Hi, I need a coffee kiosk where a robot arm makes the drink behind glass. Our customer runs kiosks in shopping centres and stations, and pays for every refill and repair itself. People order on a screen, get a hot or iced coffee with their photo printed on the foam, and take it away with a lid on. We'd build 200 a year. I want each to cost us under €24,000 in parts and labour, drink machines included.

The sites give us one 230 V, 32 A supply (5.5 kW at most) and no water or drain. One filling should last for 40 drinks of 380 ml, and nobody should lift more than 25 kg to refill or empty it. It has to roll into place, weigh under 750 kg empty, and stay within 1.75 m wide, 1.9 m deep and 2.4 m high, counting everything that sticks out. Already chosen, as width x depth x height: coffee machine 320 x 600 x 646 mm, ice maker 200 x 560 x 640, foam printer 270 x 340 x 410. The cup is 120 mm high with a 90 mm rim. The arm should carry 3 kg at its flange besides the gripper, and the flange must be ISO 9409-1-50-4-M6 so other tools fit.

No customer's hand may ever reach the arm, yet the arm must keep working while someone takes a cup, and a slow customer mustn't block the next one. Whatever moves within a customer's reach may push with 75 N at most, as ISO 14120 has it. The cup should stand no higher than 900 mm for wheelchair users. If nobody collects a drink, the machine clears it away. People will lean on the screen, so allow 500 N there. We're a sheet-metal and machine shop: our welded frames come out a millimetre or two off, and our boring heads stop at 100 mm.

The designer's answer:

Three things shape this machine: a customer must never meet the arm, the arm must reach five drink machines, and the operator must be able to refill and repair it cheaply. The hard loads are 3 kg at the end of a stretched arm and 500 N on the screen.

**Where the drink machines stand**

My first idea is to put them on both sides of the arm. The ice maker is 560 mm deep and the coffee machine 600, so even at the full 1,750 mm width only 590 mm stays between them, too little for an arm to swing in. I put all five in one row behind a rear wall. With a cup dropper and a lid press their widths add up to 1,170 mm, and the posts leave 1,417. The arm stands in a glazed cell in front, and reaches through openings in the wall. Staff work from the rear doors.

The farthest station is the cup dropper, 773 mm from the arm's axis. Links of 300 and 280 mm, plus 251 mm from the upright wrist axis to the cup, give 831 mm with the cup upright.

**Handing over a cup without handing over an arm**

A hatch straight into the cell would put the cup on the worktop at 1,128 mm, above the 900 limit, and the arm would have to stop for every customer. Instead a lift takes the cup down 350 mm into a closed well, where it stands 790 mm high. A shutter closes the worktop's hole above it, and only then does the hatch door open. Two such pickups keep a slow customer from blocking the next.

The door overlaps the hatch by 8 mm and the shutter overlaps the hole by 12. The safety switch on each lets go within 7 mm of travel, so it reports an opening before there is one. If door and shutter of one pickup are both open, a safety relay cuts the arm. It also cuts a lift's supply whenever that hatch door isn't shut.

Lift, door and shutter are the same slide: a folded 3 mm stainless spine with a miniature rail and a lead-screw stepper. Door and shutter get a short motor that can give 65 N, not yet limited to 55 N by its driver, with a 0.4 N m brake. On an 8 mm lead that brake holds 2π × 0.4 / 0.008 = 314 N. The lift has no brake, and such a lead doesn't lock itself. When the power is cut a raised drink may sink, but into a well whose hatch door is shut.

An uncollected drink goes back up, and the arm drops it down a 127 mm tube into a 40 L bin. Coffee grounds fall into the same bin.

**The arm**

A bought arm would, I expect, take too much of €24,000, so we build our own around bought reducers and frameless motors. It has six joints in three sizes, all with the same driver board, so the operator stocks few spares. I choose hollow strain wave reducers of 100:1 because the power and data wires can run through the middle. A hose outside would catch on the glazing and collect spills.

Stretched out, the payload asks 3 × 9.81 × 0.70 = 21 N m of the shoulder. Links and gripper, estimated at 9.8 kg centred 0.46 m out, add 44. That makes 65 against 87 rated. The elbow carries 12 from the payload and about 19 from 6.6 kg centred 0.29 m out: 31 against 31 rated and 70 peak. The elbow therefore sets the payload. Its motor gives 0.5 × 100 = 50 N m before losses, and its brake holds 60.

Each joint is a cartridge of reducer, motor and brake that comes out toward its output side. The next link slides over an output flange and is held by six radial screws. The elbow's and wrists' sockets, 80 and 70 mm, are bored with 0.02 mm play a side. The two 111 mm sockets are beyond our boring heads, so they are milled, and their flanges get 0.06.

Shoulder, wrists and both long links are investment castings in A356. They are hollow, with a 3.5 mm wall in the long links, and at 200 to 400 a year milling them from solid would waste most of the block. A die-casting tool would have too few parts to pay for it. Caps and covers are moulded ABS, because formed sheet has no screw posts inside. Cans, flanges and the base are turned 6061.

**A frame that is never quite true**

The frame is welded from 40 x 40 x 2 steel tube. Bolted aluminium profile would be straighter, but it needs a bracket at every joint, which costs parts and hours. I accept the weld error and design for it. Pilot holes are drilled after welding, through templates of the skins. The glazing is 3 mm lower than its opening and packed to fit, and the stays of the electrical box have slots.

Skins are 1.5 mm steel, laser cut and powder coated. Worktop, wells and trays are stainless. The front and side panes are 8 mm toughened glass; the tight corners are polycarbonate, bent hot.

The screen sits in a formed ABS bowl on an 8 mm steel bracket. Someone leaning on its lower rim gives 500 N × 211 mm = 105 N m at the bracket's foot. Beside the cable hole 142 x 8 mm is left, so the stress is 70 MPa. Even doubled at the hole's edge, it stays under the 235 at which S235 yields. The upper two M6 studs pull 105 / 0.058 / 2 = 0.9 kN each, and yield at about 6.4. Steel spacers carry this through the decorative front panel to a plate on its own post.

**Water, power and service**

One 60 L tank would weigh over 60 kg, so there are three of 20 L: coffee water, ice water and waste. They stand side by side at the rear doors and slide out. The drip trays fall 3° to a drain that runs to the waste tank.

The coffee machine takes 2,900 W, the ice maker 400, the printer 200 and the refrigerator 90. The three power supplies give 1,300 W, or about 1,440 at the plug. The sum is 5.0 kW. Mains leads and low-voltage looms leave the electrical box by separate ports, in drip loops, and no hose passes over it.

Assembly starts with the frame, castors and decks, then drink machines, electrics and rear wall. The arm's base is bolted down before the shoulder hides its screws. Glazing, front with both pickups, screen, doors, tanks, side panels and roof follow. In service, a cell door in each side opens the arm's room for cleaning, and five of the arm's six boards lie behind a cap or cover. The first is inside the base, so the arm has to come off to reach it.

**Check against the brief**

- Size: met. About 1,565 mm wide of 1,750 over stop button and castor pedals, 1,697 deep of 1,900 over screen and pedals, 2,148 high of 2,400 over the antenna.
- Mass: estimated at 650 kg of 750, to be weighed. With 60 kg of supplies, four castors carry 178 kg each on average, of their 250. On an uneven floor a stiff frame can stand on two diagonal ones, with up to 355 kg each, or 325 when it is empty. Castors are chosen as if three of the four carried, which makes 710 / 3 = 237 kg. That is only 5% under their 250 and rests on an estimated mass, so they aren't settled until the kiosk has been weighed, and stood and rolled on an uneven floor. If that overloads one, castors for 355 kg must replace them.
- Supply: met, 5.0 kW of 5.5.
- 40 drinks: 15.2 L of 20, which leaves 4.8 L for rinsing; to be tested. The 180 cups, 150 lids and 40 L of room for milk are enough.
- 25 kg: met for a full tank, 21.3 kg. Missed for a brimful bin, which would weigh about 40 kg; it has to be emptied half full. A lower 20 L bin, on a stand that keeps its rim close under the chutes, must replace it, at about 20 + 0.8 = 20.8 kg brimful. It would last for 40 drinks: at an estimated 0.1 L of wet grounds each, these fill 4 L, and the other 16 L hold 17 uncollected cups at about 0.9 L each, loosely piled. How the stand is fixed and the bin kept on it has to be worked out; the model doesn't have them.
- Cup height: met, 790 mm. The screen's centre is at 1,285 mm, which is high for a seated customer; whether it must come lower is to be asked of the buyer.
- No hand at the arm, and the arm works on: missed so far. The interlocks do their part, but the shutter hangs on a 36 x 3 mm tongue that would twist before its brake slips. A hand that pushes the blade's edge could so open the hole to the arm, and the switch at the carriage wouldn't notice. The blade must run in guides under the worktop that keep it from turning, and so take the twist off the tongue. How they fit round the lift and the sliding blade has to be worked out; the model doesn't have them. Then to be tested by pushing the blade sideways.
- 75 N: not settled. When the door opens, its weight of about 10 N adds to the motor's push, and the motor's full 65 N uses up the margin. Its driver must limit it to 55 N, for 55 + 10 = 65 N; the model doesn't have this limit. That would leave only 55 - 10 = 45 N to free a sticky door upward; both to be measured.
- Two customers, and uncollected drinks: met by two pickups and the chute.
- 3 kg: met at the shoulder. By estimate the elbow is right at its rating, and with the load out in the jaws above it; to be tested with the weighed parts. If they are heavier than estimated, the elbow needs a larger reducer or a lighter forearm. A full cup weighs only 0.45 kg.
- Flange: met in size and threads, missed for the pin. Its locating hole holds a pressed-in pin, so a tool needs a hole for it, not a pin of its own. The pin must be pressed into the gripper instead and slide in the flange. The fits of both holes have to be worked out; the model doesn't have this yet.
- 500 N on the screen: met in the bracket. The frame's plate, which has a cable hole close to a stud, the plastic bowl, and the four M4 threads in the screen's back that hold it are to be tested.
- Cost: not costed; parts and labour must be added up against the €24,000 before release. Our own arm, the welded frame, the shared slide and the single driver board serve it.

Two more questions to the buyer are open. The bin comes out through the right side, so that side needs free floor: do all sites have it? The stop button is there too, out of customers' way but not in sight from the front: must a second one go there?

Next, draw the shutter's guides, limit the motors of door and shutter, test the shutter, the door's force and the screen's mount, and test the castors under the weighed kiosk. Release waits for all of these, because people could be hurt. Then draw the bin with its stand, and the pin, settle the elbow and work out the cost. Release waits for these too, because the brief asks for them.

design.py (build123d, millimetres) builds the pieces and their assembly, and ends with product, the parts list, where each made piece names the folder of its shop programs. Its other words: bodies: what moves as one, the first standing still; joins: how the copies of a body hold; joints: a tree, each at 0 in the pose drawn; stops: copies that meet at the end of a range; couples: gears, screws, belts and cables; cables: drawn only; order: each copy with the way it comes from, and how far; show: about six seconds of the product at work; yearly: how many are made in a year; spec: the ratings, loads, sizes and flows of such a product; drives: what moves each axis; tools: tool points with their payload. Part 1 of 5:

FILE: design.py
"""Coffee kiosk on castors: welded frame, sheet skins, glazed cell, two pickup hatches and a six-axis arm."""

import functools
import math
from collections import Counter, defaultdict, namedtuple

from build123d import *


# ---------------------------------------------------------------- sizes of the kiosk
WIDTH, HEIGHT, CORNER = 1500, 2135, 130
DEPTH = 1450
SHEET, TOP_SHEET = 1.5, 2
EDGE_BREAK, COVERED_D = 0.3, 30  # the outer skins' cut edges are broken; holes up to this size lie under a head or flange
SKIRT_Z, WAIST_Z = 75, 1126
WORKTOP_Z = WAIST_Z + TOP_SHEET
TUBE, TUBE_WALL, TUBE_ROUND = 40, 2, 4
BASE_Z, ROOF_Z = 140, 2090  # top of the base rails, underside of the roof rails
PAN_Z, CEILING_Z = BASE_Z + SHEET, ROOF_Z - SHEET
POST_X = WIDTH / 2 - SHEET - TUBE / 2
SPAN = 2 * POST_X - TUBE
CORNER_Y, CELL_Y, WALL_Y, REAR_Y = 150, 490, 830, 1410  # the four pairs of posts
ARM_RAIL_Y, BAY_Y = 326, 1120
CELL_FRONT, WALL_FRONT, FRAME_BACK = CELL_Y - TUBE / 2, WALL_Y - TUBE / 2, REAR_Y + TUBE / 2
BASE_RAILS = (CORNER_Y, CELL_Y, WALL_Y, BAY_Y, REAR_Y)
WAIST_RAILS = (ARM_RAIL_Y, CELL_Y, WALL_Y, BAY_Y, REAR_Y)
WORKTOP_RAILS, ROOF_RAILS = (ARM_RAIL_Y, CELL_Y, REAR_Y), (CORNER_Y, CELL_Y, WALL_Y, REAR_Y)
LOW_SCREWS, HIGH_SCREWS = (205, 605, 1005), (1225, 1625, 2025)  # heights of the panel screws
SIDE_SCREWS = [z - 30 for z in HIGH_SCREWS]  # on the wall posts they pass under the wall's screws
RAIL_SCREW_X, ROOF_SCREWS_Y, SEAM_SCREW = 680, (300, 780, 1260), 10
RAIL_PILOTS = [k * RAIL_SCREW_X / 2 for k in range(-2, 3)]  # the ceiling hangs on all five
WIRING_X, RISER_Y, RISER_D, BUSH_D = -400, 1340, 40, 16  # where the roof's wires climb
LEAD_PORT_Y, HOSE_PORT_Y, HOSE_PORT_D = 1030, 1200, 60  # leads and hoses enter the drink units from below
PILOT, CLEAR = 3.3, 4.8  # holes for tapping screws ST4.2; the frame's pilots are drilled after welding, through templates of the skins
PITCH = {3: 0.5, 4: 0.7, 5: 0.8, 6: 1.0, 8: 1.25, 10: 1.5}
CLEARANCE = {3: 3.4, 4: 4.5, 5: 5.5, 6: 6.6, 8: 9, 10: 11}
FIT = 0.02  # play a side of a pilot or a glued seat

CASTOR_X, CASTORS_Y, CASTOR_BOLTS = 690, (150, 1380), 60
PAD_T, ARM_PAD_T, CASTOR_WHEEL, CASTOR_TRAIL, CASTOR_PLATE = 12, 12, 65, 22, 5
PEDAL_REACH = 85  # swivelled outward, the brake's pedal stands clear of the skirt
CASTOR_H = BASE_Z - TUBE - PAD_T
ARM_X, ARM_Y, ARM_Z = 20, 408, 1195  # middle of the arm's foot
ARM_LEAD = (ARM_X + 50, 245)  # the arm's lead passes the worktop here
PEDESTAL_D, PEDESTAL_WALL, PEDESTAL_T, PEDESTAL_BOLTS = 127, 4, 10, (190, 80)
FOOT_D, FOOT_T, FOOT_PCD, FOOT_PILOT, DOWEL_D = 160, 10, 142, 116, 6
DOWEL_SEAT, DOWEL_PLAY = DOWEL_D - FIT, DOWEL_D + 0.2

GLASS, GLASS_INSET = 8, 10.5
CHANNEL_INSET, CHANNEL_W, CHANNEL_H, CHANNEL_T = 7, 27, 16, 2
GASKET_T, PANE_GAP, CHANNEL_LAND = 1.5, 3, 6
PACKER_T = 3  # the glazing is this much lower than its opening, and is packed to fit
GLAZING_TOP = CEILING_Z - PACKER_T
GROOVE = GLASS + 2 * GASKET_T
CHANNEL_SCREWS = [(x, CHANNEL_INSET + 21) for x in (-590, -120, 120, 590)]
PANE_Z, PANE_H = WORKTOP_Z + CHANNEL_T + PANE_GAP, GLAZING_TOP - WORKTOP_Z - 2 * (CHANNEL_T + PANE_GAP)
CLAMPS_Z, CLAMP_SCREW_X = (1587, 1637), 717
LIGHT_H, EAVES = 16, 8
SIDE_LIGHT_Y, SIDE_LIGHT_L, SIDE_LIGHT_R = 445, 400, 90
BADGE_W, BADGE_FOOT_W, BADGE_H, BADGE_SIDE, BADGE_T, BADGE_RIM, BADGE_BEVEL = 376, 204, 158, 56, 30, 9, 4
BADGE_Z, BADGE_SCREWS, BADGE_FACE_T = HEIGHT + 2, [(-140, -25), (140, -25)], 3

HATCH_X, HATCH_Z, HATCH_D = 388, 922, 250
SURROUND, SURROUND_Z, SURROUND_R, SURROUND_GAP = 344, 914, 50, 1.5
SURROUND_STUDS = [(x, SURROUND_Z + z) for x in (-162, 162) for z in (-100, 100)]
WELL_STUDS = [(x, z) for x in (-168, 168) for z in (380, 1105)]
U_W, U_Z, U_TOP, U_R, U_RIM, U_T = 385, 140, 1180, 55, 14, 10
U_TAB = [(-80, 0), (80, 0), (80, 25), (38, 68), (-38, 68), (-80, 25)]
U_LIGHT_X, U_LIGHT_Z, U_LIGHT_L = (U_W - U_RIM) / 2, 650, 900
POD_D, POD_Y, POD_Z, POD_LEAN, POD_DEPTH, POD_FACE_T, POD_WALL = 410, -135, 1268, 28, 55, 5, 3
SCREEN_W, SCREEN_H, SCREEN_UP = 274, 188, 19
READER_W, READER_H, READER_UP = 97, 77, -129
VESA_HOLES = [(x, SCREEN_UP + y) for x in (-37.5, 37.5) for y in (-37.5, 37.5)]  # VESA 75
READER_HOLES, POD_CABLE, POD_CABLE_D = [(-30, READER_UP), (30, READER_UP)], (70, -100), 28  # a video plug passes
POD_BOSSES, POD_BOSS_D = [(side * x, y) for side in (-1, 1) for x, y in ((152, 0), (104, -112))], 14
POD_BOSS_H = POD_DEPTH - POD_WALL - POD_FACE_T
SEAM_W, SEAM_DEEP, SEAM_X = 2, 0.8, 87
SEAM_LOW, SEAM_HIGH = SCREEN_UP - SCREEN_H / 2 - 7, SCREEN_UP + SCREEN_H / 2 + 7
BRACKET_W, BRACKET_T, BRACKET_BEND, BRACKET_Z, BRACKET_KNEE = 170, 8, 10, 1036, 1170
BRACKET_BOLTS, BRACKET_CABLE = [(side * x, z) for side in (-1, 1) for x, z in ((70, 1108), (36, 1050))], (38, 1100)
POD_PLATE_T, POD_PLATE_Z = 6, (1030, 1122)  # the bracket is bolted to this plate, on a post of the frame
POD_POST_Y = SHEET + POD_PLATE_T + TUBE / 2
SPACER_D, SPACER_BORE, SPACER_L, POD_STUD_L = 15, 8.4, 12, 30  # steel spacers pass the U panel, which bears no load

WALL_SEAM_Z = 1948
WALL_FLANGE = 20
OPENING_X, OPENING_Z, OPENING_R = (-322, 704), 1403, 60
WINDOWS_X, WINDOWS_W, WINDOW_T = -586, 240, 3
WINDOW_Z, WINDOW_SCREW_X, WINDOW_SCREWS_Z = (1420, 1880), 131, (1556, 1802)  # the left screws go into the post, the right ones through the window
CUP_PORT_X, CUP_PORT_Z = (-668, -494), (1183, 1380)
DOOR_W, DOOR_H, DOOR_TUBE, DOOR_Z = 723, 2040, 16, 1103  # rear doors
HINGE_X, HINGE_D, HINGE_L, HINGES_Z = 731, 12, 40, (400, 1083, 1766)
DOOR_X = HINGE_X - HINGE_D / 2 - DOOR_W / 2
LOCK_X, LOCK_REACH, CAM_SLOT = 70, 22, (80, 8)  # each rear door has three locks, keyed alike, this far from a rail
LOCKS = {"low": (BASE_Z + LOCK_REACH, -1), "middle": (WAIST_Z - TUBE - LOCK_REACH, 1), "high": (ROOF_Z - LOCK_REACH, 1)}  # height, and the way the cam points
LUG_L, LUG_GAP = 30, 5  # a lug under the waist rail keeps a shut door on its hinge pins
CELL_DOOR_Y, CELL_DOOR_Z = (CELL_FRONT + 2, 814), (WORKTOP_Z, 2085)  # a door in each side opens the cell for cleaning
CELL_STILES_Y, CELL_STILE_L, CELL_LOCK = (556, 788), 945, (528, 1500)
CELL_HINGE_Y, CELL_HINGES_Z = CELL_DOOR_Y[1] + 4, (1300, 1900)
BIN_DOOR_Y, BIN_DOOR_Z = (CELL_Y + 11, CELL_DOOR_Y[1]), (160, 660)  # the waste bin's door in the right side
BIN_STILE_L, BIN_LOCK, BIN_HINGES_Z = 488, (CELL_LOCK[0], 410), (290, 520)
SENSOR_H, SENSOR_SEAT, SENSOR_RECESS_D = 13, 10, 9  # sensors and door switches have recessed fixing holes: the screw's head bears at this height
BIN_SWITCH, BIN_SWITCH_Z = (34, 30, SENSOR_H), 635  # on the cell post's back, it faces the door
BIN_SWITCH_SCREWS = [(POST_X, BIN_SWITCH_Z + z) for z in (-8, 8)]
ANTENNA, ANTENNA_STUD, ANTENNA_DEEP = (-500, 1340), 12, 12  # the modem's antenna stands on the roof
NETWORK, NETWORK_DEEP = (1180, 320), 30  # a network socket in the right side
STOP_Y, STOP_Z, RESET_Y = 1280, 960, 1200  # stop button and reset key in the right side panel
FANS, FAN_HOLES = [(-200, 1120), (200, 1120)], 105
CELL_LIGHT_Y, CELL_LIGHT_SCREWS = 770, (-560, 560)

# pickup modules
WELL_W, WELL_DEPTH, WELL_FLANGE, WELL_Z = 290, 250, 188, (330, 1118)
LIFT_Y, LIFT_TRAVEL, LIFT_MOTOR_Z, PLATFORM_D, PLATFORM_T = 125, 350, 684, 110, 18
DOOR_AXIS_Y, DOOR_TRAVEL, DOOR_MOTOR_Z = 60, 270, 385
HATCH_DOOR_W, HATCH_DOOR_T, HATCH_DOOR_Y, HATCH_DOOR_Z = 276, 5, 4.5, (675, 1055)
HATCH_DOOR_SCREWS = (-60, 60)
EDGE_L, EDGE_W, EDGE_H, EDGE_LEAD = 254, 10, 12, (90, 590)  # the sensing edge on the door, and where its lead leaves the well
SHUTTER_W, SHUTTER_TRAVEL, SHUTTER_AXIS_Z, SHUTTER_GAP = 140, 130, 1045, 1.5  # closes the worktop's hole from below
LINER_Y, LINER_Z, LINER_SCREWS = 186, 752, [(202, 820), (202, 1060)]
TRAY_Y, TRAY_Z, TRAY_BRIM, TRAY_FALL = (11.5, 193), 744.5, 767, 3  # the tray's floor has this height under the lift, and falls toward the back
TRAY_EAR, TRAY_EAR_H = (35, 175), 14
TRAY_SCREWS = [(y, TRAY_BRIM + TRAY_EAR_H / 2) for y in (50, 150)]
DRAIN, DRAIN_Z, DRAIN_BUSH_D = (90, 178), 680, 20  # the tray's outlet, and the height at which its hose leaves the well
DRAIN_D, DRAIN_BORE, DRAIN_L = 12, 10, 22
GUIDE_W, GUIDE_Y, GUIDE_L, GUIDE_PLAY, GUIDE_FLARE = 15, (2, 22), 320, 0.5, (1, 8)
GUIDES_Z, GUIDE_HOLES = (578, 928), [(16, -110), (16, 110)]  # a pair below the tray and a pair above it; the door never leaves either
GUIDE_SCREWS = [(y, middle + z) for middle in GUIDES_Z for y, z in GUIDE_HOLES]
GUIDE_FLOOR = (HATCH_DOOR_W - WELL_W) / 2 + GUIDE_PLAY  # of the groove, from the well's wall
CURTAIN_Y, CURTAIN_SCREWS, CURTAIN_LEAD_Z = 36, (-110, 110), 880
REFLECTOR_W, REFLECTOR_T = 25, 0.5
CUP_SENSOR, RING_LEAD = (LIFT_Y, 850), (-75, 140)
SPINE_W, SPINE_T, SPINE_LOW, SPINE_OVER = 64, 3, 40, 80
RAIL_H, RAIL_PITCH, CARRIAGE_L, CARRIAGE_HOLES = 16, 40, 42.1, (25, 20)  # miniature rail 15
BLOCK_W, BLOCK_T, BLOCK_H, NUT_PCD, NUT_BORE = 36, 29, 32, 16, 10.5
SCREW_Y, PLATFORM_Z = -RAIL_H - BLOCK_T / 2, WAIST_Z - 4 - LIFT_TRAVEL  # the lifts stand at their lower end
NEMA_HOLES, NEMA_PILOT, LEAD = 31, 22, 8  # NEMA 17, Tr8 x 8
PLATFORM_SCREWS, SWITCH_X, SWITCH_PITCH = (-30, 30), 22, 14
END_SWITCH, GUARD_SWITCH, GUARD_X = (9, 24, 8), (28, 8, 12), 31.5  # across the rail, along it, and height
GUARD_OVERLAP = 5  # a guard switch sees only this much of the carriage's end: it lets go within 7, and door and shutter overlap by 8 and 12
Stepper = namedtuple("Stepper", "length brake amps rated peak grams")  # brake: its length; rated and peak: thrust in N
LIFT_STEPPER, LIGHT_STEPPER = Stepper(48, 0, 2, 50, 120, 364), Stepper(25, 28, 1, 30, 65, 370)  # door and shutter can't push a hand with 75 N
STEPPER_BRAKE_D, STEPPER_BRAKE_TORQUE = 40, 0.4  # closed at rest and without power, it holds a door or shutter against 310 N

# bought drink units: x and y of the base's middle, width, depth, spacing of the base screws
Unit = namedtuple("Unit", "x y w d feet")
DROPPER = Unit(-570, 1030, 260, 400, (200, 280))
LID_PRESS = Unit(-260, 975, 120, 310, (70, 180))
ICE_MAKER = Unit(-90, 1100, 200, 560, (140, 400))
COFFEE = Unit(220, 1118, 320, 600, (240, 440))
PRINTER = Unit(565, 990, 270, 340, (180, 160))
FRIDGE = Unit(450, 1140, 400, 440, 240)  # the units on the floor have a toe toward the doors, with two screws
SYRUP = Unit(155, 1160, 150, 400, 90)
PUMPS = [Unit(x, y, 110, 200, 60) for x, y in ((-20, 950), (110, 810))]
TOP_UNITS, FLOOR_UNITS, PLUMBED = [DROPPER, LID_PRESS, ICE_MAKER, COFFEE, PRINTER], [FRIDGE, SYRUP, *PUMPS], [COFFEE, ICE_MAKER]
TANKS_X, TANK_Y, TANK_W, TANK_L, TANK_H, TANK_CAP = (-548, -303, -58), 1238, 240, 285, 330, 70  # side by side at the doors: water for coffee and for ice, and waste
DRIP_TRAY_H, CUP_REST_H, TOE, TOE_T, PORT_RECESS = 45, 72, 25, 3, 10  # the dropper's cup rest lies above the sill of its port
LEAK_SENSOR, FRAME_EARTH = (-150, 700), (-560, 760)
DOOR_SWITCH, DOOR_SWITCH_HOLES, DOOR_SWITCH_GAP = (36, 76, 26), (-10, 10), 2  # width, length and its middle ahead of its two screws; it sees the shut door across this gap
DOOR_SWITCH_INSET = SHEET + DOOR_SWITCH_GAP + DOOR_SWITCH[1] / 2 + DOOR_SWITCH[2]
DOOR_SWITCHES, CELL_SWITCH, CELL_SWITCH_LEAD = [(x, DEPTH - DOOR_SWITCH_INSET) for x in (-160, 160)], (WIDTH / 2 - DOOR_SWITCH_INSET, 620), (650, 620)  # they hang under the ceiling
DOOR_SWITCH_SCREWS = [(x + u, y) for x, y in DOOR_SWITCHES for u in DOOR_SWITCH_HOLES]
CELL_SWITCH_SCREWS = [(side * CELL_SWITCH[0], CELL_SWITCH[1] + u) for side in (-1, 1) for u in DOOR_SWITCH_HOLES]
DOOR_EARTH, SIDE_EARTH, WORKTOP_EARTH, SKIN_EARTH = (695, 230), (1200, 230), (-600, 1330), (-300, 22)
PAN_EARTHS = {"left door": (-688, 1340), "right door": (688, 1340), "left side": (-688, 1240), "right side": (688, 1240), "front": (-300, 100)}

# solid waste: grounds and uncollected drinks fall through two chutes into one bin
BIN_X, BIN_Y, BIN_L, BIN_W, BIN_H, BIN_WALL, BIN_DRAFT = 440, 670, 500, 250, 400, 2.5, 2
BIN_STOPS = [(BIN_X - BIN_L / 2, BIN_Y), *[(BIN_X + x, BIN_Y + side * BIN_W / 2) for x in (-180, 180) for side in (-1, 1)]]
Chute = namedtuple("Chute", "x y length lean")
CUP_CHUTE, GROUNDS_CHUTE = Chute(450, 660, 500, 0), Chute(270, 1010, 590, 30)
CHUTE_D, CHUTE_PORT, CHUTE_FLANGE, CHUTE_PCD = 127, 152, 182, 167
COFFEE_LEAD_X = 120  # beside the grounds chute

# electrical box; places in it are across and up, seen from the rear
BOX_X, BOX_Y, BOX_W, BOX_H, BOX_DEEP = -390, 930, 560, 780, 135
BOX_FEET = [(x, z) for x in (-220, 220) for z in (88, 118)]  # in front of the devices, so that a driver reaches them from above
BOX_INLET, BOX_LID_SCREWS, EARTH_STUD, TERMINAL_H = (-70, 92), (420, 700), (-15, 510), 30
DIN_Y, DIN_L, DIN_SCREWS, ISOLATOR_X, KNOB_D = 600, 540, (-260, 260), 170, 30
MAINS_PORT, RISER_PORT, PORT_R = (180, 30), (70, 70), 12
BOX_MAINS, BOX_RISER = (20, 725), (220, 720)  # both ports are in the back, under the lid's roof
STAY_BOLTS, STAY_SLOT, STAY_FLANGE, STAY_SCREWS = [(975, 790), (975, 890)], 12, 55, (18, 43)  # two stays tie the box's sides to a waist rail; y and z
STAYS_X = (BOX_X - BOX_W / 2 - SHEET, BOX_X + BOX_W / 2)
Device = namedtuple("Device", "x y w d h holes")
SUPPLY_48 = Device(-150, 430, 225, 124, 41, (150, 50))
SUPPLY_24 = Device(150, 430, 225, 124, 41, (150, 50))
SUPPLY_12 = Device(-200, 260, 129, 97, 30, (80, 50))
CONTROLLER = Device(-150, 110, 220, 130, 60, (180, 90))
COMPUTER = Device(160, 90, 150, 110, 40, (75, 75))
MACHINE_BOARD = Device(115, 260, 290, 130, 2, None)
BOARD_HOLES = [(side * x, y) for side in (-1, 1) for x, y in ((139, 59), (139, -59), (42, 59), (50, -39))]
BOARD_LIFT, SOCKET_H = 8, 7
HANDS, MOVERS = ("left", "right"), ("lift", "door", "shutter")
STEPPERS = [f"{hand} {mover}" for hand in HANDS for mover in MOVERS]
INPUTS = [*[f"{stepper} {end}" for stepper in STEPPERS for end in ("low", "high")], *[f"{hand} {sense}" for hand in HANDS for sense in ("cup", "curtain", "edge")], "leak", "levels", "stop"]
SWITCHED, FED = ["pump 1", "pump 2", "front lights", "roof lights", "fans"], ["dropper", "lid press", "syrup"]
SOCKETS = {**{name: (-110 + 44 * k, 56) for k, name in enumerate(STEPPERS)}, **{name: (-125 + 12.5 * k, -56) for k, name in enumerate(INPUTS)},
           **{name: (135, 32 - 16 * k) for k, name in enumerate(SWITCHED)}, **{name: (90, 20 - 18 * k) for k, name in enumerate(["unit supply", *FED])},
           **{name: (-135, 24 - 16 * k) for k, name in enumerate(("motor supply", "supply", "contactors", "computer", "units"))},
           **{f"{hand} lift supply": (-88 + 132 * k, 22) for k, hand in enumerate(HANDS)}}

UP = (Align.CENTER, Align.CENTER, Align.MIN)
DOWN = (Align.CENTER, Align.CENTER, Align.MAX)
FRONT = Plane.XZ  # seen from the customer: x across, y up, normal toward the customer
SIDES, FLIP = (-1, 1), Rot(180, 0, 0)


# ---------------------------------------------------------------- features that many pieces share
def grid(across, along):
    return [(x * across / 2, y * along / 2) for x in SIDES for y in SIDES]


def circle(radius, count, start=0):
    return [(radius * math.cos(math.radians(a := start + 360 * k / count)), radius * math.sin(math.radians(a))) for k in range(count)]


def feet(unit):
    return [(unit.x + x, unit.y + y) for x, y in grid(*unit.feet)]


def lead_port(unit):
    return (COFFEE_LEAD_X if unit is COFFEE else unit.x, LEAD_PORT_Y)


def chute_screws(chute):
    return [(chute.x + x, chute.y + y) for x, y in circle(CHUTE_PCD / 2, 3)]


def toe_screws(unit):
    return [(unit.x + side * unit.feet / 2, unit.y + unit.d / 2 + TOE - 10) for side in SIDES]


def diagonal(device):
    return [(device.x + x, device.y + y) for x, y in grid(*device.holes)[::3]]


def outline(points, plane=Plane.XY):
    """A closed outline; a third number rounds that corner."""
    corners = [p[:2] for p in points]
    if sum(a[0] * b[1] - a[1] * b[0] for a, b in zip(corners, corners[1:] + corners[:1])) < 0:
        corners.reverse()
    with BuildSketch(plane) as sketch:
        Polygon(*corners, align=None)
        for x, y, radius in (p for p in points if len(p) > 2):
            fillet(sketch.vertices().sort_by_distance((x, y, 0))[0], radius)
    return sketch.sketch


def section(outer, inner=None):
    """Half section of a turned piece from its outer and inner lines of (radius, z), both rising."""
    return outline([*outer, *(inner or [(0, outer[0][1]), (0, outer[-1][1])])[::-1]], Plane.XZ)


def turned(outer, inner=None):
    with BuildPart() as part:
        revolve(section(outer, inner), Axis.Z)
    return part.part


def strip(line, t, radius, plane=Plane.XY):
    """Section of bent sheet: the metal lies left of the line, and each bend has this inner radius."""
    points = [Vector(*p) for p in line]
    lefts = [Vector(0, 0, 1).cross((b - a).normalized()) for a, b in zip(points, points[1:])]
    near, far = [line[0]], [tuple(points[0] + lefts[0] * t)[:2]]
    for p, a, b in zip(points[1:-1], lefts, lefts[1:]):
        q, leftward = p + (a + b) * (t / (1 + a.dot(b))), a.cross(b).Z > 0
        near.append((p.X, p.Y, radius + t * leftward))
        far.append((q.X, q.Y, radius + t * (not leftward)))
    return outline([*near, line[-1], tuple(points[-1] + lefts[-1] * t)[:2], *far[::-1]], plane)


def flange(root, out, up, length, height, t=SHEET):
    """Folds a flange of inner radius t from the edge whose middle, on the outer face, is at root."""
    plane = Plane(root, x_dir=out, z_dir=Vector(out).cross(Vector(up)))
    extrude(strip([(-1, 0), (2 * t, 0), (2 * t, height)], t, t, plane), length / 2, both=True)


def break_edges(skin, size, covered=COVERED_D):
    """Chamfers the open skin's outline and openings on both faces; with no size it stays as cut."""
    broad = [face for face in skin.faces() if face.area > face.outer_wire().length * TOP_SHEET / 2]
    borders = Counter(edge for face in broad for wire in face.wires() if round(wire.length / math.pi) > covered for edge in wire.edges())
    if size:
        chamfer([edge for edge, faces in borders.items() if faces == 1], size)


def holes(diameter, *points):
    """Round holes in the open sketch."""
    with Locations(*points):
        Circle(diameter / 2, mode=Mode.SUBTRACT)


def tapped(thread, depth):
    """A blind tapped hole with the core drilled three pitches deeper."""
    Cylinder(thread / 2, depth, align=DOWN, mode=Mode.SUBTRACT)
    Cylinder((thread - PITCH[thread]) / 2, depth + 3 * PITCH[thread], align=DOWN, mode=Mode.SUBTRACT)


def bore(diameter, depth):
    """A hole that goes down from the open locations only."""
    Cylinder(diameter / 2, depth, align=DOWN, mode=Mode.SUBTRACT)


def block(xs, ys, zs, mode=Mode.ADD):
    with Locations((sum(xs) / 2, sum(ys) / 2, sum(zs) / 2)):
        Box(abs(xs[1] - xs[0]), abs(ys[1] - ys[0]), abs(zs[1] - zs[0]), mode=mode)


def front_line(inset, back, start=None):
    """The cabinet's outline round both front corners, or from x = start round the right one."""
    x = WIDTH / 2 - inset
    return [(-x, back), (-x, inset), (x, inset), (x, back)] if start is None else [(start, inset), (x, inset), (x, back)]


def deck_outline():
    """Worktop and ceiling: as wide as the cabinet in front, and clear of the posts behind."""
    x, inner = WIDTH / 2, SPAN / 2 - 1
    right = [(x, 0, CORNER), (x, CELL_FRONT - 1), (inner, CELL_FRONT - 1, 3), (inner, FRAME_BACK)]
    return outline([*right, *[(-p[0], *p[1:]) for p in right[::-1]]])


def rail_screws(rails, places=(-RAIL_SCREW_X, RAIL_SCREW_X)):
    return [(x, y) for y in rails for x in places]


def both_sides(point):
    return [(side * point[0], point[1]) for side in SIDES]


def cam_slots():
    """The rear locks' cams swing through pan and ceiling, in the open sketch."""
    with Locations(*both_sides((LOCK_X, REAR_Y - TUBE / 2 - 2))):
        SlotOverall(*CAM_SLOT, mode=Mode.SUBTRACT)


def hinge_notches(heights):
    """Room in a side panel round a door's hinges, in the open sketch."""
    with Locations(*[(CELL_HINGE_Y, z) for z in heights]):
        RectangleRounded(HINGE_D + 6, 2 * HINGE_L + 50, 3, mode=Mode.SUBTRACT)


def grille(centre):
    """Slots over a fan, in the open sketch."""
    for k in range(-4, 5):
        with Locations((centre[0], centre[1] + 12 * k)):
            SlotOverall(2 * round(math.sqrt(56**2 - (12 * k) ** 2)), 7, mode=Mode.SUBTRACT)


# ---------------------------------------------------------------- welded frame but for the cell posts
def tube(length, pilots=()):
    """Square tube along z from 0, with pilot holes (y, z) in its +x wall."""
    with BuildPart() as part:
        with BuildSketch():
            RectangleRounded(TUBE, TUBE, TUBE_ROUND)
            RectangleRounded(TUBE - 2 * TUBE_WALL, TUBE - 2 * TUBE_WALL, TUBE_ROUND - TUBE_WALL, mode=Mode.SUBTRACT)
        extrude(amount=length)
        for spot in pilots:
            with Locations(Plane.YZ.offset(TUBE / 2)), Locations(spot):
                bore(PILOT, TUBE_WALL)
    return part.part


def make_post():
    return tube(ROOF_Z - BASE_Z, [(0, z - BASE_Z) for z in LOW_SCREWS + HIGH_SCREWS])


def make_wall_post():
    with BuildPart() as part:
        add(tube(ROOF_Z - BASE_Z, [(0, z - BASE_Z) for z in HIGH_SCREWS] + [(POST_X + WINDOWS_X - WINDOW_SCREW_X, z - BASE_Z) for z in WINDOW_SCREWS_Z]))
        with Locations(FRONT), Locations(*[(0, z - BASE_Z) for z in (*LOW_SCREWS, *SIDE_SCREWS)]):
            Cylinder(PILOT / 2, TUBE, mode=Mode.SUBTRACT)  # for the side panels; through, so that it serves both sides
    return part.part


def make_cell_post():
    with BuildPart() as part:
        add(tube(ROOF_Z - BASE_Z, [(0, z - BASE_Z) for z in LOW_SCREWS]))
        with Locations(FRONT), Locations(*[(x - POST_X, z - BASE_Z) for x, z in [(CLAMP_SCREW_X, z) for z in CLAMPS_Z] + BIN_SWITCH_SCREWS]):
            Cylinder(PILOT / 2, TUBE, mode=Mode.SUBTRACT)  # for the glass clamps and the bin door's switch; through, so that it serves both sides
    return part.part


def make_corner_post():
    return tube(WAIST_Z - BASE_Z, [(side * SEAM_SCREW, z - BASE_Z) for z in LOW_SCREWS for side in SIDES])


def make_base_rail():
    return tube(REAR_Y - CORNER_Y + TUBE)


def make_roof_rail():
    return tube(REAR_Y - CORNER_Y + TUBE, [(0, y - CORNER_Y + TUBE / 2) for y in ROOF_SCREWS_Y])


def make_cross_rail():
    with BuildPart() as part:
        add(tube(SPAN, [(0, SPAN / 2 + x) for x in RAIL_PILOTS]))
        with Locations(FRONT), Locations((0, SPAN / 2 + WIRING_X)):
            Cylinder(BUSH_D / 2, TUBE, mode=Mode.SUBTRACT)  # cable way
    return part.part


def make_stay_rail():
    with BuildPart() as part:
        add(make_cross_rail())
        with Locations(Plane.YZ.offset(TUBE_WALL - TUBE / 2)), Locations(*[(0, SPAN / 2 + x + along) for x in STAYS_X for along in STAY_SCREWS]):
            bore(PILOT, TUBE_WALL)
    return part.part


def make_pod_post():
    return tube(POD_PLATE_Z[1] - BASE_Z + TUBE)


def make_foot_rail():
    return tube(CORNER_Y - POD_POST_Y - TUBE)


def make_tie_rail():
    return tube(ARM_RAIL_Y - POD_POST_Y - TUBE)


def make_pod_plate():
    low, high = POD_PLATE_Z
    with BuildPart() as part:
        with BuildSketch():
            with Locations((0, (low + high) / 2)):
                RectangleRounded(BRACKET_W, high - low, 5)
            holes(CLEARANCE[6], *BRACKET_BOLTS)
            holes(POD_CABLE_D, BRACKET_CABLE)
        extrude(amount=POD_PLATE_T)
    return part.part


def make_short_rail():
    return tube(CELL_Y - CORNER_Y - TUBE)


def make_bay_rail():
    return tube(REAR_Y - WALL_Y - TUBE)


def make_castor_pad():
    with BuildPart() as part:
        with BuildSketch():
            RectangleRounded(100, 100, 8)
            holes(8, *grid(CASTOR_BOLTS, CASTOR_BOLTS))
        extrude(amount=PAD_T)
    return part.part


def make_arm_pad():
    with BuildPart() as part:
        with BuildSketch():
            RectangleRounded(240, CELL_Y - ARM_RAIL_Y - TUBE, 3)
            holes(10, *grid(*PEDESTAL_BOLTS))
        extrude(amount=ARM_PAD_T)
    return part.part


def make_pedestal_foot():
    with BuildPart() as part:
        with BuildSketch():
            RectangleRounded(230, 145, 15)
            holes(CLEARANCE[10], *grid(*PEDESTAL_BOLTS))
        extrude(amount=PEDESTAL_T)
    return part.part


def make_pedestal_tube():
    with BuildPart() as part:
        with BuildSketch():
            Circle(PEDESTAL_D / 2)
            holes(PEDESTAL_D - 2 * PEDESTAL_WALL, (0, 0))
        extrude(amount=ARM_Z - WORKTOP_Z - 2 * PEDESTAL_T)
    return part.part


def make_pedestal_head():
    with BuildPart() as part:
        with BuildSketch():
            Circle(FOOT_D / 2 + 2)
            holes(FOOT_PILOT + 0.4, (0, 0))
            holes(8, *circle(FOOT_PCD / 2, 4, 45))
            holes(DOWEL_SEAT, (FOOT_PCD / 2, 0))
        extrude(amount=PEDESTAL_T)
    return part.part


# ---------------------------------------------------------------- skins
def make_floor_pan():
    half, front = SPAN / 2 - 2 - 2 * SHEET, 54
    with BuildPart() as part:
        with BuildSketch():
            add(outline([(-half, front), (half, front), (half, FRAME_BACK), (-half, FRAME_BACK)]))
            holes(CLEAR, *rail_screws(BASE_RAILS))
            holes(PILOT, LEAK_SENSOR, *[p for unit in FLOOR_UNITS for p in toe_screws(unit)], *[(BOX_X - x, BOX_Y + z) for x, z in BOX_FEET])
            holes(4, FRAME_EARTH, *PAN_EARTHS.values())
            holes(40, (BOX_X - BOX_INLET[0], BOX_Y + BOX_INLET[1]))
            cam_slots()
        extrude(amount=SHEET)
        flange((0, front, 0), (0, -1, 0), (0, 0, 1), 2 * half - 4, 25)
        for side in SIDES:
            flange((side * half, (front + FRAME_BACK) / 2, 0), (side, 0, 0), (0, 0, 1), FRAME_BACK - front - 4, 25)
    return part.part


def waist_lead(side):
    reach = (CORNER - 5) * math.sqrt(0.5)
    return (side * (WIDTH / 2 - CORNER + reach), CORNER - reach)


LEAD_PORTS = [ARM_LEAD, (WIRING_X, RISER_Y), *map(lead_port, TOP_UNITS)]
HOSE_PORTS = [(unit.x, HOSE_PORT_Y) for unit in PLUMBED]


def make_worktop(edge=EDGE_BREAK):
    with BuildPart() as part:
        with BuildSketch():
            add(deck_outline())
            holes(PLATFORM_D + 6, *[(side * HATCH_X, LIFT_Y) for side in SIDES])
            holes(CLEAR, *rail_screws(WORKTOP_RAILS), *CHANNEL_SCREWS)
            holes(4, WORKTOP_EARTH)
            holes(CLEARANCE[10], *[(ARM_X + x, ARM_Y + y) for x, y in grid(*PEDESTAL_BOLTS)])
            holes(CLEARANCE[6], *[p for unit in TOP_UNITS for p in feet(unit)])
            holes(RISER_D, *LEAD_PORTS)
            holes(HOSE_PORT_D, *HOSE_PORTS)
            for chute in (CUP_CHUTE, GROUNDS_CHUTE):
                holes(CHUTE_PORT, (chute.x, chute.y))
                holes(PILOT, *chute_screws(chute))
            holes(4, *[waist_lead(side) for side in SIDES], *[(side * HATCH_X + RING_LEAD[0], RING_LEAD[1]) for side in SIDES])
        extrude(amount=TOP_SHEET)
        break_edges(part, edge, covered=HOSE_PORT_D)  # bushes line the ports
    return part.part


def make_ceiling():
    with BuildPart() as part:
        with BuildSketch():
            add(deck_outline())
            holes(CLEAR, *rail_screws(ROOF_RAILS, RAIL_PILOTS), *CHANNEL_SCREWS)
            holes(PILOT, *DOOR_SWITCH_SCREWS, *CELL_SWITCH_SCREWS, *[(x, CELL_LIGHT_Y) for x in CELL_LIGHT_SCREWS])
            holes(8, *both_sides(CELL_SWITCH_LEAD))
            holes(RISER_D, (WIRING_X, RISER_Y))
            holes(14, (WIRING_X, CELL_LIGHT_Y))
            cam_slots()
            holes(4, *[waist_lead(side) for side in SIDES])
            for fan in FANS:
                grille(fan)
        extrude(amount=SHEET)
    return part.part


def make_front_skin(edge=EDGE_BREAK):
    lip = WIDTH - 2 * CORNER - 20
    with BuildPart() as part:
        extrude(strip(front_line(0, CORNER_Y), SHEET, CORNER - SHEET, Plane.XY.offset(SKIRT_Z)), WAIST_Z - SKIRT_Z)
        for z, way in ((SKIRT_Z, -1), (WAIST_Z, 1)):  # stiffening lips with their reliefs
            block((-lip / 2, lip / 2), (0, SHEET), (z, z - way * 2 * SHEET), Mode.SUBTRACT)
            flange((0, 0, z - way * 2 * SHEET), (0, 0, way), (0, 1, 0), lip, 36)
            for side in SIDES:
                block((side * lip / 2, side * (lip / 2 + 2)), (0, SHEET), (z, z - way * 3 * SHEET), Mode.SUBTRACT)
        with BuildSketch(FRONT):
            for side in SIDES:
                with Locations((side * HATCH_X, SURROUND_Z)):
                    RectangleRounded(SURROUND + 2 * SURROUND_GAP, SURROUND + 2 * SURROUND_GAP, SURROUND_R + SURROUND_GAP)
                with Locations(*[(side * HATCH_X + x, z) for x, z in WELL_STUDS]):
                    Circle(2)
                with Locations((side * U_LIGHT_X, U_LIGHT_Z)), GridLocations(1, 220, 1, 4):
                    SlotOverall(200, 7, rotation=90)  # light passes here into the rim
            with Locations(*BRACKET_BOLTS):
                Circle(CLEARANCE[6] / 2)
            with Locations(BRACKET_CABLE):
                Circle(POD_CABLE_D / 2)
        extrude(amount=-SHEET, mode=Mode.SUBTRACT)
        with Locations(Plane.YZ), Locations(*[(CORNER_Y - SEAM_SCREW, z) for z in LOW_SCREWS]):
            Cylinder(CLEAR / 2, WIDTH, mode=Mode.SUBTRACT)
        with Locations(Pos(0, 0, WAIST_Z)), Locations(*CHANNEL_SCREWS):  # the sill's screws hold the top lip
            bore(CLEAR, SHEET)
        with Locations((*SKIN_EARTH, SKIRT_Z + SHEET)):
            bore(4, SHEET)
        break_edges(part, edge)
    return part.part


LOWER_SIDE_SCREWS = [(y, z) for y in (CORNER_Y + SEAM_SCREW, CELL_Y, WALL_Y, REAR_Y) for z in LOW_SCREWS]


def lower_side(right, edge):  # drawn with x as depth and y as height
    (front, back), (low, high) = BIN_DOOR_Y, BIN_DOOR_Z
    with BuildPart() as part:
        with BuildSketch():
            add(outline([(CORNER_Y + 1, SKIRT_Z, 2), (FRAME_BACK, SKIRT_Z, 2), (FRAME_BACK, WAIST_Z, 2), (CORNER_Y + 1, WAIST_Z, 2)]))
            holes(CLEAR, *LOWER_SIDE_SCREWS)
            holes(4, SIDE_EARTH)
            if right:
                holes(22.3, (STOP_Y, STOP_Z), (RESET_Y, STOP_Z), NETWORK)
                with Locations(((front + back) / 2, (low + high) / 2)):
                    RectangleRounded(back - front + 4, high - low + 4, 4, mode=Mode.SUBTRACT)  # the bin door lies flush in it
                hinge_notches(BIN_HINGES_Z)
        extrude(amount=SHEET)
        break_edges(part, edge)
    return part.part


def make_left_side(edge=EDGE_BREAK):
    return lower_side(False, edge)


def make_right_side(edge=EDGE_BREAK):
    return lower_side(True, edge)


UPPER_SIDE_SCREWS = [*[(WALL_Y, z) for z in SIDE_SCREWS], *[(REAR_Y, z) for z in HIGH_SCREWS]]


def make_upper_side(edge=EDGE_BREAK):
    front, low, high = CELL_DOOR_Y[1] + 2, WAIST_Z + 1, ROOF_Z + 20
    with BuildPart() as part:
        with BuildSketch():
            add(outline([(front, low, 2), (FRAME_BACK, low, 2), (FRAME_BACK, high, 2), (front, high, 2)]))
            hinge_notches(CELL_HINGES_Z)
            holes(CLEAR, *UPPER_SIDE_SCREWS)
        extrude(amount=SHEET)
        break_edges(part, edge)
    return part.part


def side_door(ys, zs, lock, edge):
    (front, back), (low, high) = ys, zs
    with BuildPart() as part:
        with BuildSketch():
            add(outline([(front, low, 2), (back, low, 2), (back, high, 2), (front, high, 2)]))
            with Locations(lock):
                add(lock_section(0.2), mode=Mode.SUBTRACT)
        extrude(amount=SHEET)
        break_edges(part, edge)
    return part.part


def make_cell_door(edge=EDGE_BREAK):
    return side_door(CELL_DOOR_Y, CELL_DOOR_Z, CELL_LOCK, edge)


def make_bin_door(edge=EDGE_BREAK):
    return side_door(BIN_DOOR_Y, BIN_DOOR_Z, BIN_LOCK, edge)


def window_screws(side):
    return [(WINDOWS_X + side * WINDOW_SCREW_X, z) for z in WINDOW_SCREWS_Z]


def wall_flange(z, way):
    """Stiffens an edge of the wall at the seam, between the posts."""
    half, root = SPAN / 2 - 4, z - way * 2 * SHEET
    block((-half, half), (root, z), (0, SHEET), Mode.SUBTRACT)
    flange((0, root, SHEET), (0, way, 0), (0, 0, -1), 2 * half, WALL_FLANGE)
    for side in SIDES:
        block((side * half, side * (half + 2)), (root - way * SHEET, z), (0, SHEET), Mode.SUBTRACT)


def make_rear_wall():
    half, (left, right), top = WIDTH / 2 - 4, OPENING_X, WALL_SEAM_Z - 1
    w, (port_left, port_right), (port_low, port_high) = WINDOWS_W / 2, CUP_PORT_X, CUP_PORT_Z
    with BuildPart() as part:
        with BuildSketch():
            add(outline([(-half, WORKTOP_Z), (left, WORKTOP_Z), (left, OPENING_Z, OPENING_R), (right, OPENING_Z, OPENING_R), (right, WORKTOP_Z), (half, WORKTOP_Z), (half, top), (-half, top)]))
            with Locations((WINDOWS_X, 0)):  # a shield and two slits show the cup tubes
                add(outline([(-w, 1861, 35), (-w, 1672, 20), (0, 1555, 45), (w, 1672, 20), (w, 1861, 35)]), mode=Mode.SUBTRACT)
                for side in SIDES:
                    add(outline([(side * w, 1610, 3), (side * w, 1497, 3), (side * 62, 1440, 3), (side * 62, 1556, 3)]), mode=Mode.SUBTRACT)
            add(outline([(port_left, port_low, 25), (port_right, port_low, 85), (port_right, port_high, 100), (port_left, port_high, 55)]), mode=Mode.SUBTRACT)
            holes(CLEAR, *[(side * POST_X, z) for side in SIDES for z in HIGH_SCREWS[:2]], *window_screws(-1), *window_screws(1))
        extrude(amount=SHEET)
        wall_flange(top, 1)
    return part.part


def make_wall_head():
    half = WIDTH / 2 - 4
    with BuildPart() as part:
        with BuildSketch():
            add(outline([(-half, WALL_SEAM_Z + 1), (half, WALL_SEAM_Z + 1), (half, CEILING_Z - 1), (-half, CEILING_Z - 1)]))
            holes(CLEAR, *[(side * POST_X, HIGH_SCREWS[2]) for side in SIDES])
        extrude(amount=SHEET)
        wall_flange(WALL_SEAM_Z + 1, -1)
    return part.part


def make_wall_window():
    left, right, (low, high) = WINDOWS_X - WINDOWS_W / 2 - 2, WINDOWS_X + WINDOW_SCREW_X + 12, WINDOW_Z
    with BuildPart() as part:
        with BuildSketch():
            add(outline([(left, low, 5), (right, low, 5), (right, high, 5), (left, high, 5)]))
            holes(CLEAR, *window_screws(1))
        extrude(amount=WINDOW_T)
    return part.part


def make_roof_band(edge=EDGE_BREAK):
    with BuildPart() as part:
        extrude(strip(front_line(-EAVES, FRAME_BACK), SHEET, CORNER + EAVES - SHEET, Plane.XY.offset(CEILING_Z)), HEIGHT - CEILING_Z)
        with Locations(FRONT.offset(EAVES)), Locations(*[(x, BADGE_Z + y) for x, y in BADGE_SCREWS]):
            bore(CLEAR, SHEET)
        break_edges(part, edge)
    return part.part


def make_roof_sheet(edge=EDGE_BREAK):
    left_back, left, right, right_back = front_line(SHEET - EAVES, FRAME_BACK)
    with BuildPart() as part:
        with BuildSketch():
            add(outline([left_back, (*left, CORNER + EAVES - SHEET), (*right, CORNER + EAVES - SHEET), right_back]))
            holes(CLEAR, *[(side * POST_X, y) for side in SIDES for y in ROOF_SCREWS_Y])
            holes(ANTENNA_STUD + 0.5, ANTENNA)
            for fan in FANS:
                grille(fan)
                holes(CLEAR, *[(fan[0] + x, fan[1] + y) for x, y in grid(FAN_HOLES, FAN_HOLES)])
        extrude(amount=SHEET)
        break_edges(part, edge)
    return part.part


def rear_door(side, edge):  # outer face on z = 0
    with BuildPart() as part:
        with BuildSketch():
            RectangleRounded(DOOR_W, DOOR_H, 2)
            with Locations(*[(side * (LOCK_X - DOOR_X), z - DOOR_Z) for z, _ in LOCKS.values()]):
                add(lock_section(0.2), mode=Mode.SUBTRACT)
            holes(4, (side * (DOOR_EARTH[0] - DOOR_X), DOOR_EARTH[1] - DOOR_Z))
            with Locations((0, -700), (0, 700)), GridLocations(170, 24, 3, 7):
                SlotOverall(140, 7, mode=Mode.SUBTRACT)  # vents
        extrude(amount=SHEET)
        break_edges(part, edge)
    return part.part


def door_tube(length):
    with BuildPart() as part:
        with BuildSketch():
            RectangleRounded(DOOR_TUBE, DOOR_TUBE, 2 * SHEET)
            RectangleRounded(DOOR_TUBE - 2 * SHEET, DOOR_TUBE - 2 * SHEET, SHEET, mode=Mode.SUBTRACT)
        extrude(amount=length / 2, both=True)
    return part.part


def make_door_stile():
    with BuildPart() as part:
        add(door_tube(DOOR_H))
        chamfer(part.faces().filter_by(Axis.Z).edges(), EDGE_BREAK)  # its ends lie open
    return part.part


def make_door_bar():
    return door_tube(DOOR_W - 2 * DOOR_TUBE)


def make_cell_stile():
    return door_tube(CELL_STILE_L)


def make_bin_stile():
    return door_tube(BIN_STILE_L)


def make_door_lug():
    return door_tube(LUG_L)


def make_left_door(edge=EDGE_BREAK):
    return rear_door(-1, edge)


def make_right_door(edge=EDGE_BREAK):
    return rear_door(1, edge)


def channel_section():
    """Across the glazing channel, from its outer face inward, and up."""
    t, groove = CHANNEL_T, GROOVE
    return [(0, 0), (CHANNEL_W, 0), (CHANNEL_W, CHANNEL_LAND), (2 * t + groove, CHANNEL_LAND), (2 * t + groove, CHANNEL_H), (t + groove, CHANNEL_H), (t + groove, t), (t, t), (t, CHANNEL_H), (0, CHANNEL_H)]


def make_glazing_channel():
    back, t, inner = CELL_FRONT - 1, CHANNEL_T, CHANNEL_INSET + CHANNEL_T + GROOVE
    with BuildPart() as part:
        for inset, width, height in ((CHANNEL_INSET, CHANNEL_W, t), (CHANNEL_INSET, t, CHANNEL_H), (inner, t, CHANNEL_H), (inner, CHANNEL_W - t - GROOVE, CHANNEL_LAND)):
            extrude(strip(front_line(inset, back), width, CORNER - inset - width), height)
        with Locations((0, 0, CHANNEL_LAND)), Locations(*CHANNEL_SCREWS):  # tapped M4 right through; the screws come from outside the cell
            bore(4, CHANNEL_LAND)
    return part.part


def badge_outline():
    w, foot = BADGE_W / 2, BADGE_FOOT_W / 2
    return outline([(-w, 0, 14), (-w, -BADGE_SIDE, 30), (-foot, -BADGE_H, 35), (foot, -BADGE_H, 35), (w, -BADGE_SIDE, 30), (w, 0, 14)])


def badge_window(play=0):
    with BuildSketch() as sketch:
        add(badge_outline())
        offset(amount=-BADGE_RIM - play)
    return sketch.sketch

def make_badge():
    with BuildPart() as part:
        extrude(badge_outline(), BADGE_T)
        chamfer(part.faces().sort_by(Axis.Z)[-1].edges(), BADGE_BEVEL)
        extrude(Plane.XY.offset(BADGE_T) * badge_window(), -BADGE_FACE_T - 1, mode=Mode.SUBTRACT)
        with Locations((0, 0, BADGE_T)), Locations(*BADGE_SCREWS):
            bore(PILOT, BADGE_T)
    return part.part


def make_badge_face():
    with BuildPart() as part:
        extrude(badge_window(0.4), BADGE_FACE_T)
    return part.part


def u_field(play=0):
    """The black field inside the lit rim."""
    w, low = U_W / 2 - U_RIM - play, U_Z + U_RIM + play
    tab = [(x + math.copysign(play, x), low + y, 2) for x, y in U_TAB]
    return outline([(-w, U_TOP), (-w, low, U_R - U_RIM - play), tab[0], *tab[:1:-1], tab[1], (w, low, U_R - U_RIM - play), (w, U_TOP)])


def make_u_rim():
    with BuildPart() as part:
        with BuildSketch():
            add(outline([(-U_W / 2, U_TOP), (-U_W / 2, U_Z, U_R), (U_W / 2, U_Z, U_R), (U_W / 2, U_TOP)]))
            add(u_field(), mode=Mode.SUBTRACT)
        extrude(amount=U_T)
    return part.part


def make_u_panel():
    with BuildPart() as part:
        with BuildSketch():
            add(u_field(0.5))
            holes(SPACER_D + 3, *BRACKET_BOLTS)
            holes(POD_CABLE_D, BRACKET_CABLE)
        extrude(amount=U_T)
    return part.part


POD = Pos(0, POD_Y, POD_Z) * Rot(90 - POD_LEAN, 0, 0)  # z out of the pod's face


def pod_line():
    """The bowl's inner face, from the axis out to the rim."""
    return [(0, POD_WALL - POD_DEPTH), (170, POD_WALL - POD_DEPTH), (195, -POD_FACE_T), (POD_D / 2, -POD_FACE_T)]


def make_pod_bowl():
    with BuildPart() as part:
        revolve(strip(pod_line()[::-1], POD_WALL, 4, Plane.XZ), Axis.Z)
        with Locations((0, 0, POD_WALL - POD_DEPTH)):
            with Locations(*VESA_HOLES, *READER_HOLES):
                bore(CLEARANCE[4], POD_WALL)
            with Locations(POD_CABLE):
                bore(POD_CABLE_D, POD_WALL)
            with Locations(*POD_BOSSES):
                bore(CLEAR, POD_WALL)
    return part.part


def pod_seams():
    """Across the face above and below the screen, and down on both sides of the reader; each runs out past the rim."""
    return [*[((-POD_D / 2, y), (POD_D / 2, y)) for y in (SEAM_LOW, SEAM_HIGH)], *[((side * SEAM_X, SEAM_LOW), (side * SEAM_X, -POD_D / 2)) for side in SIDES]]


def make_pod_face():
    with BuildPart() as part:
        with BuildSketch():
            Circle(POD_D / 2)
            with Locations((0, SCREEN_UP)):
                RectangleRounded(SCREEN_W + 1, SCREEN_H + 1, 3, mode=Mode.SUBTRACT)
            with Locations((0, READER_UP)):
                RectangleRounded(READER_W + 1, READER_H + 1, 5, mode=Mode.SUBTRACT)
        extrude(amount=POD_FACE_T)
        with BuildSketch(Plane.XY.offset(POD_FACE_T)):
            for start, end in pod_seams():
                SlotCenterPoint((Vector(start) + Vector(end)) / 2, end, SEAM_W)
        extrude(amount=-SEAM_DEEP, mode=Mode.SUBTRACT)
    return part.part


def make_pod_boss():  # bonded behind the face, which is screwed to the bowl and comes off for service
    with BuildPart() as part:
        Cylinder(POD_BOSS_D / 2, POD_BOSS_H, align=UP)
        Hole(PILOT / 2)
    return part.part


def make_pod_bracket():
    top = (POD * Pos(0, SCREEN_UP + 55, -POD_DEPTH)).position
    knee = top.Y - (top.Z - BRACKET_KNEE) * math.tan(math.radians(POD_LEAN))
    face = -SPACER_L - BRACKET_T
    with BuildPart() as part:
        extrude(strip([(top.Y, top.Z), (knee, BRACKET_KNEE), (face, BRACKET_KNEE), (face, BRACKET_Z)], BRACKET_T, BRACKET_BEND, Plane.YZ), BRACKET_W / 2, both=True)
        for side in SIDES:  # the foot narrows to a trapezoid
            extrude(outline([(side * 42, BRACKET_Z), (side * BRACKET_W / 2, BRACKET_Z), (side * BRACKET_W / 2, BRACKET_Z + 46)], FRONT.offset(SPACER_L)), BRACKET_T, mode=Mode.SUBTRACT)
        with Locations(FRONT.offset(-face)), Locations(BRACKET_CABLE):
            bore(POD_CABLE_D, BRACKET_T)
        with Locations(POD * Pos(0, 0, -POD_DEPTH)), Locations(*VESA_HOLES):
            bore(CLEARANCE[4], BRACKET_T)
    return part.part


# ---------------------------------------------------------------- waste chutes
def chute_tube(chute):
    """Down from z = 0, where it is cut to lie flat under its flange."""
    with BuildPart() as part:
        with BuildSketch(Plane.XY.offset(-chute.length)):
            Circle(CHUTE_D / 2)
            holes(CHUTE_D - 2 * SHEET, (0, 0))
        extrude(amount=chute.length + CHUTE_D)
        split(bisect_by=Plane.XY.rotated((chute.lean, 0, 0)), keep=Keep.BOTTOM)
    return part.part


def make_cup_chute():
    return chute_tube(CUP_CHUTE)


def make_grounds_chute():
    return chute_tube(GROUNDS_CHUTE)


def make_chute_flange():
    with BuildPart() as part:
        with BuildSketch():
            Circle(CHUTE_FLANGE / 2)
            holes(CHUTE_D - 2 * SHEET - 1, (0, 0))
            holes(CLEAR, *circle(CHUTE_PCD / 2, 3))
        extrude(amount=SHEET)
    return part.part


# ---------------------------------------------------------------- pickup modules, drawn about the hatch's middle in x
LIFT_AXIS = Pos(0, WELL_DEPTH - SHEET - SPINE_T, LIFT_MOTOR_Z)  # z along the screw, the carriage toward -y
DOOR_AXIS = Pos(SPINE_T - WELL_W / 2, DOOR_AXIS_Y, DOOR_MOTOR_Z) * Rot(0, 0, 90)
SHUTTER_CARRIAGE = (BLOCK_W - SHUTTER_W) / 2
SHUTTER_AXIS = Plane((SHUTTER_CARRIAGE - SPINE_LOW, WELL_DEPTH + SPINE_T, SHUTTER_AXIS_Z), x_dir=(0, 0, 1), z_dir=(1, 0, 0)).location  # behind the well
BLOCK_FACE = RAIL_H + BLOCK_T
Slide = namedtuple("Slide", "axis travel risen stepper carrier guarded")  # each is drawn low or shut; a guard switch reports it shut
SLIDES = {"lift": Slide(LIFT_AXIS, LIFT_TRAVEL, 0, LIFT_STEPPER, "Lift arm", False),
          "door": Slide(DOOR_AXIS, DOOR_TRAVEL, DOOR_TRAVEL, LIGHT_STEPPER, "Door carrier", True),
          "shutter": Slide(SHUTTER_AXIS, SHUTTER_TRAVEL, 0, LIGHT_STEPPER, "Shutter", True)}


def stop_screws(travel):
    """The two screws that hold a spine; the carriage stops on their heads."""
    reach = CARRIAGE_L / 2 + 4.25
    return [(12.5, SPINE_LOW - reach), (-12.5, SPINE_LOW + travel + reach)]


def rail_holes(travel):
    count = (travel + 38) // RAIL_PITCH + 1
    return [SPINE_LOW + travel / 2 + RAIL_PITCH * (k - (count - 1) / 2) for k in range(count)]


def end_switches(travel):
    return [(SWITCH_X, SPINE_LOW), (SWITCH_X, SPINE_LOW + travel)]


def guard_switches(slide):
    """At the leading end of the shut carriage, across the rail from the stop screw."""
    way = 1 if slide.risen else -1
    return [(way * GUARD_X, SPINE_LOW + slide.risen + way * ((CARRIAGE_L + GUARD_SWITCH[1]) / 2 - GUARD_OVERLAP))] * slide.guarded


END_HOLES, GUARD_HOLES = [(0, side * SWITCH_PITCH / 2) for side in SIDES], [(side * SWITCH_PITCH / 2, 0) for side in SIDES]


def switch_screws(switches, pattern):
    return [(x + u, z + v) for x, z in switches for u, v in pattern]


def switch_holes(slide):
    return switch_screws(end_switches(slide.travel), END_HOLES) + switch_screws(guard_switches(slide), GUARD_HOLES)


def make_surround(edge=EDGE_BREAK):
    with BuildPart() as part:
        with BuildSketch():
            with Locations((0, SURROUND_Z)):
                RectangleRounded(SURROUND, SURROUND, SURROUND_R)
            holes(HATCH_D, (0, HATCH_Z))
            holes(4, *SURROUND_STUDS)
        extrude(amount=SHEET)
        break_edges(part, edge)
    return part.part


def make_well():
    w, face, back = WELL_W / 2, 2 * SHEET, WELL_DEPTH - SHEET
    line = [(-WELL_FLANGE, SHEET), (-w, SHEET), (-w, back), (w, back), (w, SHEET), (WELL_FLANGE, SHEET)]
    with BuildPart() as part:
        extrude(strip(line, SHEET, SHEET, Plane.XY.offset(WELL_Z[0])), WELL_Z[1] - WELL_Z[0])
        with Locations(FRONT.offset(-SHEET)), Locations(*WELL_STUDS, *SURROUND_STUDS):
            bore(5, face)
        for slide in SLIDES.values():
            with Locations(slide.axis * FRONT.offset(-SPINE_T).location):
                with Locations(*stop_screws(slide.travel)):
                    bore(6.4, SHEET)  # clinch nuts M5
                with Locations(*switch_holes(slide)):
                    bore(CLEAR, SHEET)  # room for the screws' tips
        with Locations(FRONT.offset(-back)), Locations((DRAIN[0], DRAIN_Z)):
            bore(DRAIN_BUSH_D, SHEET)
        with Locations(Plane.YZ):
            with Locations(*LINER_SCREWS, *GUIDE_SCREWS):
                Cylinder(CLEAR / 2, WELL_W + 4 * SHEET, mode=Mode.SUBTRACT)
            with Locations(*TRAY_SCREWS):
                Cylinder(PILOT / 2, WELL_W + 4 * SHEET, mode=Mode.SUBTRACT)
        with Locations(Plane.YZ.offset(w + SHEET)):
            with Locations(CUP_SENSOR, *[(CURTAIN_Y, HATCH_Z + z) for z in CURTAIN_SCREWS]):
                bore(PILOT, SHEET)
            with Locations((CUP_SENSOR[0], CUP_SENSOR[1] + 20), (CURTAIN_Y, CURTAIN_LEAD_Z), EDGE_LEAD):
                bore(7, SHEET)
    return part.part


def make_liner():  # back of the pickup room; it hangs into the drip tray
    w, top, slot, foot = WELL_W / 2 - 2 * SHEET, WELL_Z[1], BLOCK_W / 2 + 2, TRAY_BRIM
    with BuildPart() as part:
        face = [(-w, LINER_Z), (w, LINER_Z), (w, top), (slot, top), (slot, foot, 2), (-slot, foot, 2), (-slot, top), (-w, top)]
        extrude(outline(face, FRONT.offset(-LINER_Y)), -SHEET)
        for side in SIDES:
            flange((side * w, LINER_Y, (foot + top) / 2), (side, 0, 0), (0, 1, 0), top - foot - 4, 28)
        with Locations(Plane.YZ), Locations(*LINER_SCREWS):
            Cylinder(PILOT / 2, WELL_W, mode=Mode.SUBTRACT)
    return part.part


def tray_floor(x, y):
    """A place on the underside of the tray's floor."""
    return Pos(x, y, TRAY_Z - (y - LIFT_Y) * math.tan(math.radians(TRAY_FALL))) * Rot(-TRAY_FALL, 0, 0)


def tray_line():
    return [(TRAY_Y[0], TRAY_BRIM), *[(y, tray_floor(0, y).position.Z) for y in TRAY_Y], (TRAY_Y[1], TRAY_BRIM)]


def make_drip_tray():
    """Floor of the pickup room, wiped through the hatch. With its ends welded on all along, it holds a litre and drains to the waste tank.."""
    with BuildPart() as part:
        extrude(strip(tray_line(), SHEET, SHEET, Plane.YZ), WELL_W / 2 - SHEET, both=True)
        with Locations(tray_floor(*DRAIN) * FLIP):
            bore(DRAIN_BORE, SHEET)
    return part.part


def make_tray_end():  # its screws lie in an ear above the brim
    (front, back), top = TRAY_EAR, TRAY_BRIM + TRAY_EAR_H
    with BuildPart() as part:
        with BuildSketch():
            add(outline([*tray_line(), (back, TRAY_BRIM), (back, top, 3), (front, top, 3), (front, TRAY_BRIM)]))
            holes(CLEAR, *TRAY_SCREWS)
        extrude(amount=SHEET)
    return part.part


def make_drain():  # welded under the floor, so that no rim stands in the tray; the hose is clipped on it
    return ring(DRAIN_D, DRAIN_BORE, -DRAIN_L, 0)
